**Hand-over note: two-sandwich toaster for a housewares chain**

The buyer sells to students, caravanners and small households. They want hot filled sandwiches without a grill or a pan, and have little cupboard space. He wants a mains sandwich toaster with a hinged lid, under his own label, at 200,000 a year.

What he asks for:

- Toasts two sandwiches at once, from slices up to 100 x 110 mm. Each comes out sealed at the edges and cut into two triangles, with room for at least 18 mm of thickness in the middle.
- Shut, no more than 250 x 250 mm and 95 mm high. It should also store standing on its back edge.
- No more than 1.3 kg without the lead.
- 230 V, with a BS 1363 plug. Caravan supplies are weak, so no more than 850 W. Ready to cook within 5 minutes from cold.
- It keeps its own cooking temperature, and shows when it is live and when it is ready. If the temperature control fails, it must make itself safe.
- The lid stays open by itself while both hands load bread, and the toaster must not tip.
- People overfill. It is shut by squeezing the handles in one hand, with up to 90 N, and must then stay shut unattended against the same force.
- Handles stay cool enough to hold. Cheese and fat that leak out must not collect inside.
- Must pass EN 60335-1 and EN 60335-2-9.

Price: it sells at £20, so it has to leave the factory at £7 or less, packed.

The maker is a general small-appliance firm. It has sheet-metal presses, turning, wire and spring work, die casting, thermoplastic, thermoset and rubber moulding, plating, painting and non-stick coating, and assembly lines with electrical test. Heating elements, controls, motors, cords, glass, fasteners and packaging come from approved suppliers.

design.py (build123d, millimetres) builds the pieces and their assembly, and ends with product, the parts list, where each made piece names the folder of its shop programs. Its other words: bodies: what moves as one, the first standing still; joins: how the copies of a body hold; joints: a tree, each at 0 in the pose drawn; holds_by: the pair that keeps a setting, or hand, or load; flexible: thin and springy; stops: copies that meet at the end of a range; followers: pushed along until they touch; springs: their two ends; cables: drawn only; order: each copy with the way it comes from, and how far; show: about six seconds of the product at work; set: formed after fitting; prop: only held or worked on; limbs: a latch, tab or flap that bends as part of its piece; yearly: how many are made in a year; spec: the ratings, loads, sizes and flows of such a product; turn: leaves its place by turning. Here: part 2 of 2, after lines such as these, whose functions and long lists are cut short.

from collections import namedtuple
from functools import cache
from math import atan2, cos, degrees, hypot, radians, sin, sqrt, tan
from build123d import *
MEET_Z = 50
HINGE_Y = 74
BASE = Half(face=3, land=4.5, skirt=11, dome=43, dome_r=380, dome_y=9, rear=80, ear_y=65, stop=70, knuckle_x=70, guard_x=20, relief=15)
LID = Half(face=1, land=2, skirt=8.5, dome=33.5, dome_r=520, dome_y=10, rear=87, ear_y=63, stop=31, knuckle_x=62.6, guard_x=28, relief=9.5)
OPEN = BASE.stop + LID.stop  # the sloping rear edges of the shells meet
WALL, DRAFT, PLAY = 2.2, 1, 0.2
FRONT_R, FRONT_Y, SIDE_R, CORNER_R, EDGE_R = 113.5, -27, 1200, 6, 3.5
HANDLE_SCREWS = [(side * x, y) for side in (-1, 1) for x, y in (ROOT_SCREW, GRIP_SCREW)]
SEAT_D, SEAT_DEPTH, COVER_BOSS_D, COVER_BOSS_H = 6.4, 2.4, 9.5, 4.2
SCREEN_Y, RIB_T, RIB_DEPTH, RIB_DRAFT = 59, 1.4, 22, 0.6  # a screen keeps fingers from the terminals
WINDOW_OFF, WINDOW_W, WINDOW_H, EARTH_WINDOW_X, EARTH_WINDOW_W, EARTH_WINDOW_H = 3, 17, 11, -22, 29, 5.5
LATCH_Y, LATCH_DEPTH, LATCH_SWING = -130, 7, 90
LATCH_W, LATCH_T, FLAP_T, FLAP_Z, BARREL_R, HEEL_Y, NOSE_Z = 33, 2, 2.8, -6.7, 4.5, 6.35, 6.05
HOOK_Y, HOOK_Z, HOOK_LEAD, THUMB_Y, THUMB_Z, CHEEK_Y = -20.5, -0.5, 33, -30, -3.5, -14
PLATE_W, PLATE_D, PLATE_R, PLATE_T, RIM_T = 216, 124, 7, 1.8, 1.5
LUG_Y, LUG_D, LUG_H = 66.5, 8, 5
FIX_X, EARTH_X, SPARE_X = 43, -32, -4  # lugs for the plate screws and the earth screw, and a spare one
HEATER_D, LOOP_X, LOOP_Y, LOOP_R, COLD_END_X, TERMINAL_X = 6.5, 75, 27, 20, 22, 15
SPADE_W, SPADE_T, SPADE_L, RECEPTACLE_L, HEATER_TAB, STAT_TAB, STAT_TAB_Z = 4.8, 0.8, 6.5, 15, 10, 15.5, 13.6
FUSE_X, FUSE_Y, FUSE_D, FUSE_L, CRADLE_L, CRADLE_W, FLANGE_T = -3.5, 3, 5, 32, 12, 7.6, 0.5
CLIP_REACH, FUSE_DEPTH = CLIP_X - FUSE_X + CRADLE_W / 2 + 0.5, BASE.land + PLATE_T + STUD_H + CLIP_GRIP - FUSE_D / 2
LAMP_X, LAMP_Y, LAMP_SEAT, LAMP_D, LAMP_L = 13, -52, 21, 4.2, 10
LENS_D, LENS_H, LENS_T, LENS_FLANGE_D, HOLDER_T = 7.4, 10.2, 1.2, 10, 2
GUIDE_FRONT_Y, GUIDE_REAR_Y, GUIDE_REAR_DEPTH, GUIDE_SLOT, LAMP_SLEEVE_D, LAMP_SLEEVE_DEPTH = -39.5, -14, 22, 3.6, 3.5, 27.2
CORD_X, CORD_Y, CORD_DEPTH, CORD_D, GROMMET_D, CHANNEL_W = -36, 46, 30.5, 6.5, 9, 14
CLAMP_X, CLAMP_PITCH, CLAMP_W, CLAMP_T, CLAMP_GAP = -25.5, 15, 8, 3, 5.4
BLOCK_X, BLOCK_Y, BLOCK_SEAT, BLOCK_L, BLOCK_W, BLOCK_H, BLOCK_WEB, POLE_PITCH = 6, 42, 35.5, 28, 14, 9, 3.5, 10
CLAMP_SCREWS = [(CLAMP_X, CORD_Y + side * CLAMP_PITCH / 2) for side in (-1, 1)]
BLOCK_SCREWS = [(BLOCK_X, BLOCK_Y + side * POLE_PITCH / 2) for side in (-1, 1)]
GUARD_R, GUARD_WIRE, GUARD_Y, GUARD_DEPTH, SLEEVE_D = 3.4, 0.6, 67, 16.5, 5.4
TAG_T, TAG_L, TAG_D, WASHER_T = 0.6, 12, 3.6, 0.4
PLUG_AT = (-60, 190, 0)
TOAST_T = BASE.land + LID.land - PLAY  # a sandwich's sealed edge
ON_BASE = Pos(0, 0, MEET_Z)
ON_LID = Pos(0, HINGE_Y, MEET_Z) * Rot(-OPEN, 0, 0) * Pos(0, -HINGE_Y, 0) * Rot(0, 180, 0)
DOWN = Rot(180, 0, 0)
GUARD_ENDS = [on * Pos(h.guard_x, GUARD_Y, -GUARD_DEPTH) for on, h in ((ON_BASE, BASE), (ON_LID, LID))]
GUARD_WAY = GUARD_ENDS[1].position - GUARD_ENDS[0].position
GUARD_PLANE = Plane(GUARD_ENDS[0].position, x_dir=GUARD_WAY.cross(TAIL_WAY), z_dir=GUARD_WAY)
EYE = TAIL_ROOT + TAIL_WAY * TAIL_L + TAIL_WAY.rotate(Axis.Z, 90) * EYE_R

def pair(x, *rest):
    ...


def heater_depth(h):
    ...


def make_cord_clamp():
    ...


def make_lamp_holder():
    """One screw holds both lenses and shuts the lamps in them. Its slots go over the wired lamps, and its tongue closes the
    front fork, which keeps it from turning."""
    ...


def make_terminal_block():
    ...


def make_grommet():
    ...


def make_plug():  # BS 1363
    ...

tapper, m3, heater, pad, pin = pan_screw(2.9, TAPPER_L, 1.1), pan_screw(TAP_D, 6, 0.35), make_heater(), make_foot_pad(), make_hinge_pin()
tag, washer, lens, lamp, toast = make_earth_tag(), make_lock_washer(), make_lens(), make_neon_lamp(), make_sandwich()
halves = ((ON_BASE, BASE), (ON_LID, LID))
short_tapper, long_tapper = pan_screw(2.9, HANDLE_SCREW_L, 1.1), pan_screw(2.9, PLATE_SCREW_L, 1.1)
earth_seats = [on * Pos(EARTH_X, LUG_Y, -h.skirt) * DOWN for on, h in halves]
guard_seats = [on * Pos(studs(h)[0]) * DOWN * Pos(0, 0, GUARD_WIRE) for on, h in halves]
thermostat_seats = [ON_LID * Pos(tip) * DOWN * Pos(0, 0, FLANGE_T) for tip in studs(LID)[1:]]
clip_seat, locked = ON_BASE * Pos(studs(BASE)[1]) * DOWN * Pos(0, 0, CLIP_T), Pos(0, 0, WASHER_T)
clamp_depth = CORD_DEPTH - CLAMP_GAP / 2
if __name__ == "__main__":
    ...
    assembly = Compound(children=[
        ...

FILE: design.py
        ON_LID * Pos(-LAMP_X, LAMP_Y, LENS_T - LAMP_SEAT) * DOWN * lamp,  # Ready lamp-1
        ON_LID * Pos(0, LAMP_Y, LENS_T - LAMP_SEAT) * make_lamp_holder(),  # Lamp holder-1
        ON_LID * Pos(0, LAMP_Y, HOLDER_T + LENS_T - LAMP_SEAT) * short_tapper,  # Holder screw-1
        ON_BASE * Pos(BLOCK_X, BLOCK_Y, -BLOCK_SEAT) * make_terminal_block(),  # Terminal block-1

        ON_BASE * Pos(CLAMP_X, CORD_Y, -clamp_depth) * Rot(0, 0, 90) * make_cord_clamp(),  # Cord clamp-1
        ON_BASE * Pos(CORD_X + WALL / 2, CORD_Y, -CORD_DEPTH) * Rot(0, 90 - DRAFT, 0) * make_grommet(),  # Grommet-1
        Pos(PLUG_AT) * Rot(0, 0, 90) * make_plug(),  # Plug-1
        *[seat * locked * Rot(0, 0, 90) * tag for seat in earth_seats],  # Earth tag
        *[seat * washer for seat in (*earth_seats, *guard_seats, *thermostat_seats, clip_seat)],  # Lock washer
        *[on * Pos(x, y, -h.face - SEAT_DEPTH) * short_tapper for on, h in halves for x, y in HANDLE_SCREWS],  # Handle screw
        *[on * Pos(x, y, LUG_H - h.skirt) * long_tapper for on, h in halves for x, y in pair(FIX_X, LUG_Y)],  # Plate screw
        *[ON_BASE * Pos(x, y, CLAMP_T - clamp_depth) * tapper for x, y in CLAMP_SCREWS],  # Clamp screw
        *[ON_BASE * Pos(x, y, BLOCK_WEB - BLOCK_SEAT) * tapper for x, y in BLOCK_SCREWS],  # Block screw
        *[seat * locked * Pos(0, 0, TAG_T) * m3 for seat in earth_seats],  # Earth screw
        *[seat * locked * m3 for seat in guard_seats],  # Guard screw
        *[seat * locked * m3 for seat in thermostat_seats],  # Thermostat screw
        clip_seat * locked * m3,  # Clip screw-1
        *[ON_BASE * Pos(0, 0, TOAST_T / 2 - BASE.land) * Rot(0, flip, 0) * place * toast for flip in (0, 180) for place in (Pos(), Pos(PLATE_W / 2, 0) * Rot(0, 0, 180))],  # Sandwich
    ])


# Wiring
def at(place, point, way=(0, 0, 1)):
    """A point on the base or the lid, and the way in which a lead runs there."""
    return ["base" if place is ON_BASE else "lid", (place * Pos(point)).position, ((place * Pos(way)).position - place.position).normalized()]


def lead(colour, *through, d=1.7):  # nickel-plated copper in PFA, 250 C, 300 V: 0.75 mm2 is 1.7 across, and the lamps' 0.25 mm2 is 1.2
    return {"d": d, "finish": f"{colour} plastic", "through": list(through)}


def sleeve(colour, d, *through):
    return {"d": d, "finish": f"{colour} fabric", "through": list(through)}


def across(k, spread=1.3):
    """The run of the k-th of four leads out of the base's window, up the guard and in at the lid's window."""
    off, way = GUARD_PLANE.x_dir.rotate(Axis((0, 0, 0), GUARD_WAY), 90 * k) * spread, GUARD_PLANE.z_dir
    x, z = WINDOW_OFF + 4 + spread * cos(radians(90 * k)), SLEEVE_D / 2 + 0.5 - WINDOW_H + spread * sin(radians(90 * k))
    return [at(ON_BASE, (BASE.guard_x + x, SCREEN_Y, z - BASE.skirt), (0, 1, 0)), ["base", GUARD_ENDS[0].position + off, way],
            ["lid", GUARD_ENDS[1].position + off, way], at(ON_LID, (LID.guard_x + x, SCREEN_Y, z - LID.skirt), (0, -1, 0))]


def run(place, *points):
    """A level stretch of a lead. Each point is x, y, z and a heading."""
    return [at(place, point[:3], (*point[3:], 0)) for point in points]


def pole(k, end):
    """The live (-1), neutral (0) or earth (1) pole of the block, at the cord's end (-1) or the harness's (1)."""
    return at(ON_BASE, (BLOCK_X + end * BLOCK_W / 2, BLOCK_Y + k * POLE_PITCH, BLOCK_H / 2 - BLOCK_SEAT), (1, 0, 0))


def heater_tab(place, side, way):
    return at(place, (side * TERMINAL_X, LOOP_Y + HEATER_TAB - SPADE_L + RECEPTACLE_L, -heater_depth(BASE if place is ON_BASE else LID)), (0, way, 0))


def fuse_end(side, way):
    return at(ON_BASE, (FUSE_X, FUSE_Y + side * FUSE_L / 2, -FUSE_DEPTH), way)


def thermostat_tab(side, way):
    return at(ON_LID, (side * (STAT_TAB - SPADE_L + RECEPTACLE_L), 0, -LID.land - PLATE_T - STAT_TAB_Z), (way, 0, 0))


def lamp_leg(side, leg, way):
    return at(ON_LID, (side * LAMP_X + leg * 0.7, LAMP_Y, LENS_T - LAMP_SEAT), way)


def to_lamp(side, leg, x, z):
    """From the rear fork, through the sleeve, to a lamp's leg."""
    return [*run(ON_LID, *[(x, y, z - LAMP_SLEEVE_DEPTH, 0, -1) for y in (GUIDE_REAR_Y + 2, GUIDE_FRONT_Y - 2)]),
            at(ON_LID, (side * LAMP_X, LAMP_Y + 7, -20), (0, -1, 1)), lamp_leg(side, leg, (0, -1, -0.5))]


def earth_tag(place, way):
    return at(place, (EARTH_X, LUG_Y - TAG_L, -(BASE if place is ON_BASE else LID).skirt - WASHER_T - TAG_D / 2), way)


SHEATH_END = at(ON_BASE, (CLAMP_X + CLAMP_W, CORD_Y, -CORD_DEPTH), (1, 0, 0))
CORD_LAY = [(PLUG_AT[0] + 24, PLUG_AT[1], 10, 1, 0), (25, 245, 0, 0, 1), (-80, 345, 0, -1, 0), (-178, 245, 0, 0, -1), (-145, 140, 0, 0.1, -1), (-142, 72, 8, 0, -1)]
EARTH_SLACK = at(ON_BASE, (BLOCK_X - 15, SCREEN_Y - 4, -BLOCK_SEAT), (1, 0, 0))
CORES = [[SHEATH_END, pole(-1, -1)], [SHEATH_END, pole(0, -1)], [SHEATH_END, EARTH_SLACK, pole(1, -1)]]
EARTH_LOOP = run(ON_LID, (-11, SCREEN_Y - 1, -12, 0, 1), (-17, HINGE_Y, -11, -1, 0), (-23, SCREEN_Y - 1, -12, 0, -1))
CABLES = [
    # The cord, heat-resisting rubber H05GG-F 3 x 0.75 mm2 and 0.7 m long
    {"d": CORD_D, "finish": "black rubber", "through": [*[["base", (x, y, z or CORD_D / 2), (u, v, 0)] for x, y, z, u, v in CORD_LAY],
                                                        *run(ON_BASE, (-FRONT_R, CORD_Y, -CORD_DEPTH, 1, 0), (CORD_X - 4, CORD_Y, -CORD_DEPTH, 1, 0)), SHEATH_END]},
    # Its short cores, each in a sleeve, end at the block, low on the floor by the air slots. The earth core has slack,
    # so it is the last to pull taut if the cord slips
    *[{"d": 2.4, "finish": f"{colour} rubber", "through": core} for core, colour in zip(CORES, ("brown", "blue", "green-yellow"))],
    *[sleeve("white", 3.2, *core) for core in CORES],
    # The harness. Its loops on the base's floor let it be wired to the block before the plates are laid in
    lead("green-yellow", pole(1, 1), *run(ON_BASE, (48, 44, -32, 0.3, -1), (20, 20, -37, -1, -0.2), (-14, 26, -35, -0.3, 1), (-12, 50, -23, -0.3, 1)), earth_tag(ON_BASE, (-1, 1, 1))),
    # The earth link between the plates has a loop of slack, in a sleeve, behind the upper plate
    lead("green-yellow", earth_tag(ON_BASE, (1, -1, -0.5)), *run(ON_BASE, (0, SCREEN_Y - 4, -21, 1, 0)), *across(0),
         *run(ON_LID, (5, SCREEN_Y - 6, -20, -1, 0)), *EARTH_LOOP, earth_tag(ON_LID, (-1, 1, 0.5))),
    sleeve("black", 2.6, *EARTH_LOOP),
    # Live: thermal fuse, thermostat, and both heaters in parallel
    lead("brown", pole(-1, 1), *run(ON_BASE, (40, 10, -35, 0, -1), (10, -16, -30, -1, 0)), fuse_end(-1, (0, 1, 1))),
    lead("brown", fuse_end(1, (0, 1, -0.5)), *run(ON_BASE, (3, 42, -19, 0.3, 1), (16, 52, -21, 1, 0)), *across(1),
         *run(ON_LID, (20, 52, -21, -1, 0), (6, 36, -19, 0, -1), (14, 14, -21, 1, -0.4), (32, 6, -19, 0, -1)), thermostat_tab(1, -1)),
    lead("black", thermostat_tab(-1, -1), *run(ON_LID, (-32, 6, -19, 0, 1), (-14, 14, -21, 1, 0.4), (-5, 44, -17, 0, 1)), heater_tab(ON_LID, -1, -1)),
    lead("black", heater_tab(ON_BASE, -1, 1), *run(ON_BASE, (0, 52, -18, 1, 0)), *across(2), *run(ON_LID, (5, 50, -23, -1, 0)), heater_tab(ON_LID, -1, -1)),
    # Neutral
    lead("blue", pole(0, 1), *run(ON_BASE, (58, 30, -32, 0.5, -1), (68, 34, -30, 0, 1), (36, 50, -24, -1, 0)), heater_tab(ON_BASE, 1, -1)),
    lead("blue", heater_tab(ON_BASE, 1, 1), *across(3), heater_tab(ON_LID, 1, -1)),
    # The power lamp lies from the thermal fuse to neutral, the ready lamp across the thermostat. Their leads have slack inside the
    # heater's loop, so the lamps go into the shell while it is held open beside the plate
    *[lead("white", thermostat_tab(side, side), *run(ON_LID, (side * 42, 9, -20, side, 0), (side * 55, -2, -22, 0, -1), (side * 25, -8, -26, -side, 0)),
           *to_lamp(side, -side, side * 0.7, 0.4), d=1.2) for side in (-1, 1)],
    lead("white", lamp_leg(1, -1, (0, 0, 1)), *run(ON_LID, (0, LAMP_Y, -12, -1, 0)), lamp_leg(-1, -1, (0, 0, -1)), d=1.2),
    lead("blue", heater_tab(ON_LID, 1, 1), *run(ON_LID, (2, 40, -25, 0, -1), (20, 14, -27, 1, -0.3), (50, 2, -26, 0, -1), (20, -5, -28, -1, 0)), *to_lamp(1, 1, 0, -0.7), d=1.2),
    sleeve("white", LAMP_SLEEVE_D, *to_lamp(0, 0, 0, 0)[:2]),
    sleeve("black", SLEEVE_D, *across(0, spread=0)),
]


def copies(name, first, last):
    return [f"{name}-{k}" for k in range(first, last + 1)]


def fit(names, way, travel=40):
    return {"put": names, "from": way, "travel": travel}


def push_on(names, place, way):
    """A receptacle is brought to its plate's back, then slid onto its tab."""
    return {"put": names, "path": [at(place, (0, 0, 0), way)[2] * (SPADE_L + 0.5), at(place, (0, 0, 0))[2] * -30]}


UP, BELOW, LID_FACE, LID_BACK = (0, 0, 1), (0, 0, -1), at(ON_LID, (0, 0, 0))[2], -at(ON_LID, (0, 0, 0))[2]
LATCH_AT = at(ON_LID, (0, LATCH_Y, -LATCH_DEPTH))[1]

LID_COPIES = ["Lid shell-1", "Lid cover-1", "Upper plate-1", "Heater-2", "Thermostat-1", "Red lens-1", "Green lens-1", "Power lamp-1", "Ready lamp-1",
              "Lamp holder-1", "Holder screw-1", "Earth tag-2", "Lock washer-2", *copies("Lock washer", 4, 6), "Earth screw-2", "Guard screw-2", *copies("Receptacle", 3, 6),
              *copies("Thermostat screw", 1, 2), *copies("Plate screw", 3, 4), *copies("Handle screw", 5, 8)]
PHENOLIC = {"material": "bakelite", "finish": "black plastic"}  # the heat-resistant grade of pan handles (1.4 g/cm3, 180 C)
CAST = {"material": "aluminium A380", "finish": "#6c6c6c paint"}  # the grey coat is PTFE
SHORT_TAPPER, TAPPER, M3 = {"bought": "TAPPING 2.9x8"}, {"bought": "TAPPING 2.9x9.5"}, {"bought": "ISO7045 M3x6"}
product = {
    "name": "Two-slice sandwich toaster",
    "yearly": 200000,
    "pieces": {
        "Base shell": {"folder": "base_shell", **PHENOLIC},
        "Lid shell": {"folder": "lid_shell", **PHENOLIC},
        "Base cover": {"folder": "base_cover", **PHENOLIC},
        "Lid cover": {"folder": "lid_cover", **PHENOLIC},
        "Lower plate": {"folder": "lower_plate", **CAST, "set": True},
        "Upper plate": {"folder": "upper_plate", **CAST, "set": True},
        "Latch": {"folder": "latch", "material": "PA6", "finish": "black plastic"},

        "Hinge pin": {"folder": "hinge_pin", "material": "cold-heading steel C10C", "finish": "blackened steel"},  # black zinc
        "Wire guard": {"folder": "wire_guard", "material": "stainless steel 304", "finish": "stainless steel", "flexible": True},
        "Foot pad": {"folder": "foot_pad", "material": "rubber EPDM", "finish": "black rubber"},
        "Fuse clip": {"folder": "fuse_clip", "material": "stainless spring steel 301", "finish": "stainless steel", "flexible": True},
        "Red lens": {"folder": "lens", "material": "PC V0", "finish": "clear red plastic"},
        "Green lens": {"folder": "lens", "material": "PC V0", "finish": "clear green plastic"},
        "Cord clamp": {"folder": "cord_clamp", "material": "PA6-GF30 V0", "finish": "black plastic"},
        "Lamp holder": {"folder": "lamp_holder", **PHENOLIC},
        "Heater": {"bought": "tubular heater 230 V 375 W, 6.5 mm, with 4.8 mm tabs", "material": "steel", "finish": "blackened steel", "grams": 50},  # the two in parallel draw 3.3 A at 230 V
        "Thermostat": {"bought": "bimetal disc thermostat 180 C, 250 V 10 A, normally closed, on a raised bracket", "material": "ceramic", "finish": "white plastic", "grams": 6},
        "Thermal fuse": {"bought": "thermal fuse 240 C, 250 V 10 A, in a glass-fibre sleeve", "finish": "white plastic", "grams": 2},
        "Power lamp": {"bought": "neon lamp 230 V 0.2 W, red, with resistor, sleeved", "material": "glass", "finish": "clear", "grams": 1},
        "Ready lamp": {"bought": "neon lamp 230 V 0.2 W, green, with resistor, sleeved", "material": "glass", "finish": "clear", "grams": 1},
        "Terminal block": {"bought": "porcelain terminal block, 3-way, 250 V 10 A", "material": "ceramic", "finish": "white plastic", "grams": 11},
        "Receptacle": {"bought": "push-on crimp receptacle 4.8 mm, nickel-plated steel, in a glass-fibre sleeve", "material": "steel", "finish": "white plastic", "grams": 1},
        "Grommet": {"bought": "rubber grommet 6.5 x 9", "material": "rubber EPDM", "finish": "black rubber", "grams": 1},
        "Plug": {"bought": "mains plug BS 1363 with 5 A fuse, moulded on its cord", "finish": "black plastic", "grams": 45},
        "Earth tag": {"bought": "crimp ring terminal M3 for 1.5 mm2, nickel-plated steel", "material": "steel", "finish": "nickel"},
        "Lock washer": {"bought": "toothed lock washer DIN 6797 A 3.2", "material": "spring steel", "finish": "zinc steel"},
        "Handle screw": {**SHORT_TAPPER, "finish": "blackened steel"},
        "Plate screw": {"bought": "TAPPING 2.9x13", "finish": "blackened steel"}, "Clamp screw": TAPPER, "Block screw": TAPPER, "Holder screw": SHORT_TAPPER,
        "Earth screw": M3, "Guard screw": M3, "Thermostat screw": M3, "Clip screw": M3,
        "Sandwich": {"bought": "half of a toasted sandwich", "prop": True, "material": "bread", "finish": "#eeb066 paint", "grams": 40},
    },
    "bodies": {"base": ["Base shell-1"], "lid": LID_COPIES, "latch": ["Latch-1"]},
    "joins": [["Lower plate-1", "Heater-1", "stake"], ["Upper plate-1", "Heater-2", "stake"],
              *[[pin, "Lower plate-1", "press"] for pin in copies("Hinge pin", 1, 2)], *[[pad, "Base shell-1", "press"] for pad in copies("Foot pad", 1, 4)],
              *[[f"Receptacle-{k + 1}", part, "press"] for k, part in enumerate(["Heater-1"] * 2 + ["Heater-2"] * 2 + ["Thermostat-1"] * 2)],
              *[[toast, "Lower plate-1", "rests"] for toast in copies("Sandwich", 1, 4)]],
    "joints": [{"name": "lid", "type": "hinge", "on": "base", "moves": "lid", "at": (0, HINGE_Y, MEET_Z), "axis": (1, 0, 0), "range": [0, OPEN], "holds_by": "hand"},
               {"name": "latch", "type": "hinge", "on": "lid", "moves": "latch", "at": LATCH_AT, "axis": (1, 0, 0),
                "range": [0, LATCH_SWING], "holds_by": "hand"}],  # on a shut lid its bead clicks behind the catch, and lets go at about 8 N
    "stops": [{"joint": "lid", "at": 0, "between": ["Lid shell-1", "Base shell-1"]}, {"joint": "lid", "at": OPEN, "between": ["Upper plate-1", "Lower plate-1"]},
              {"joint": "latch", "at": 0, "between": ["Latch-1", "Lid shell-1"]}, {"joint": "latch", "at": LATCH_SWING, "between": ["Latch-1", "Lid shell-1"]}],
    "limbs": [{"name": "hook", "of": "Latch-1", "box": [(-LATCH_W, THUMB_Y - 1, 2 * FLAP_Z), (LATCH_W, CHEEK_Y - 1, 0)],
               "at": at(ON_LID, (0, LATCH_Y + CHEEK_Y - 1, FLAP_Z - FLAP_T / 2 - LATCH_DEPTH))[1], "axis": (-1, 0, 0), "range": [0, 8.5]}],
    "followers": [{"joint": "hook", "between": ["hook", "Base shell-1"], "toward": -1}],
    # The guard only shields the leads and bends with the lid: it neither lifts nor returns it
    "springs": [{"copy": "Wire guard-1", "from": ["base", (GUARD_ENDS[0] * Pos(EYE)).position], "to": ["lid", (GUARD_ENDS[1] * Pos(EYE)).position]}],
    "cables": CABLES,
    "order": [
        {"put": ["Base shell-1"]},
        fit(copies("Foot pad", 1, 4), BELOW), fit(["Grommet-1"], (-1, 0, 0), 90), fit(["Plug-1"], UP),  # its cord is threaded in from the side
        fit(["Terminal block-1", "Cord clamp-1"], UP), fit([*copies("Block screw", 1, 2), *copies("Clamp screw", 1, 2)], UP),
        {"group": "plates", "steps": [
            {"put": ["Lower plate-1"]}, fit(["Heater-1"], BELOW),
            {"group": "upper plate", "steps": [
                {"put": ["Upper plate-1"]}, fit(["Heater-2", "Thermostat-1"], LID_BACK), fit(copies("Lock washer", 5, 6), LID_BACK),
                fit(copies("Thermostat screw", 1, 2), LID_BACK)]},
            fit(["@upper plate"], UP), fit(["Hinge pin-1"], (-1, 0, 0)), fit(["Hinge pin-2"], (1, 0, 0)),
            # The harness comes ready made: its leads are drawn through the guard before tags, receptacles, fuse and lamps are crimped on
            fit(["Wire guard-1"], (0, 1, -1)), fit(["Lock washer-1", "Lock washer-3", "Thermal fuse-1"], BELOW), fit(["Earth tag-1", "Fuse clip-1"], BELOW),
            fit(["Lock washer-7"], BELOW), fit(["Guard screw-1", "Earth screw-1", "Clip screw-1"], BELOW),
            fit(["Lock washer-2", "Lock washer-4"], LID_BACK), fit(["Earth tag-2"], LID_BACK), fit(["Guard screw-2", "Earth screw-2"], LID_BACK),
            push_on(copies("Receptacle", 1, 2), ON_BASE, (0, 1, 0)), push_on(copies("Receptacle", 3, 4), ON_LID, (0, 1, 0)),
            push_on(["Receptacle-5"], ON_LID, (-1, 0, 0)), push_on(["Receptacle-6"], ON_LID, (1, 0, 0))]},
        fit(["@plates"], UP, 60), fit(["Base cover-1"], UP), fit([*copies("Plate screw", 1, 2), *copies("Handle screw", 1, 4)], UP),
        {"group": "lid", "steps": [
            {"put": ["Lid shell-1"]}, fit(["Red lens-1", "Green lens-1"], LID_FACE), fit(["Power lamp-1", "Ready lamp-1"], LID_FACE),
            fit(["Lamp holder-1"], LID_FACE), fit(["Holder screw-1"], LID_FACE)]},
        fit(["@lid"], LID_BACK), {**fit(["Latch-1"], LID_FACE), "turn": {"at": LATCH_AT, "axis": (1, 0, 0), "angle": LATCH_SWING / 2}},
        fit(["Lid cover-1"], LID_FACE), fit([*copies("Plate screw", 3, 4), *copies("Handle screw", 5, 8)], LID_FACE),
        fit(copies("Sandwich", 1, 4), UP)],
    "show": [{"move": {"lid": OPEN}, "seconds": 1.5}, {"move": {"latch": LATCH_SWING}, "seconds": 0.6}, {"light": True, "seconds": 1.8},
             {"move": {"latch": 0}, "seconds": 0.6}, {"move": {"lid": 0}, "seconds": 1.5}],
    "spec": {"volts": 230, "watts": 750, "hot": {"Heater-1": 310, "Heater-2": 310},
             "loads": [{"on": "Lower plate-1", "newtons": 270, "way": BELOW}]},  # 100 N at the handle, through the bread
}
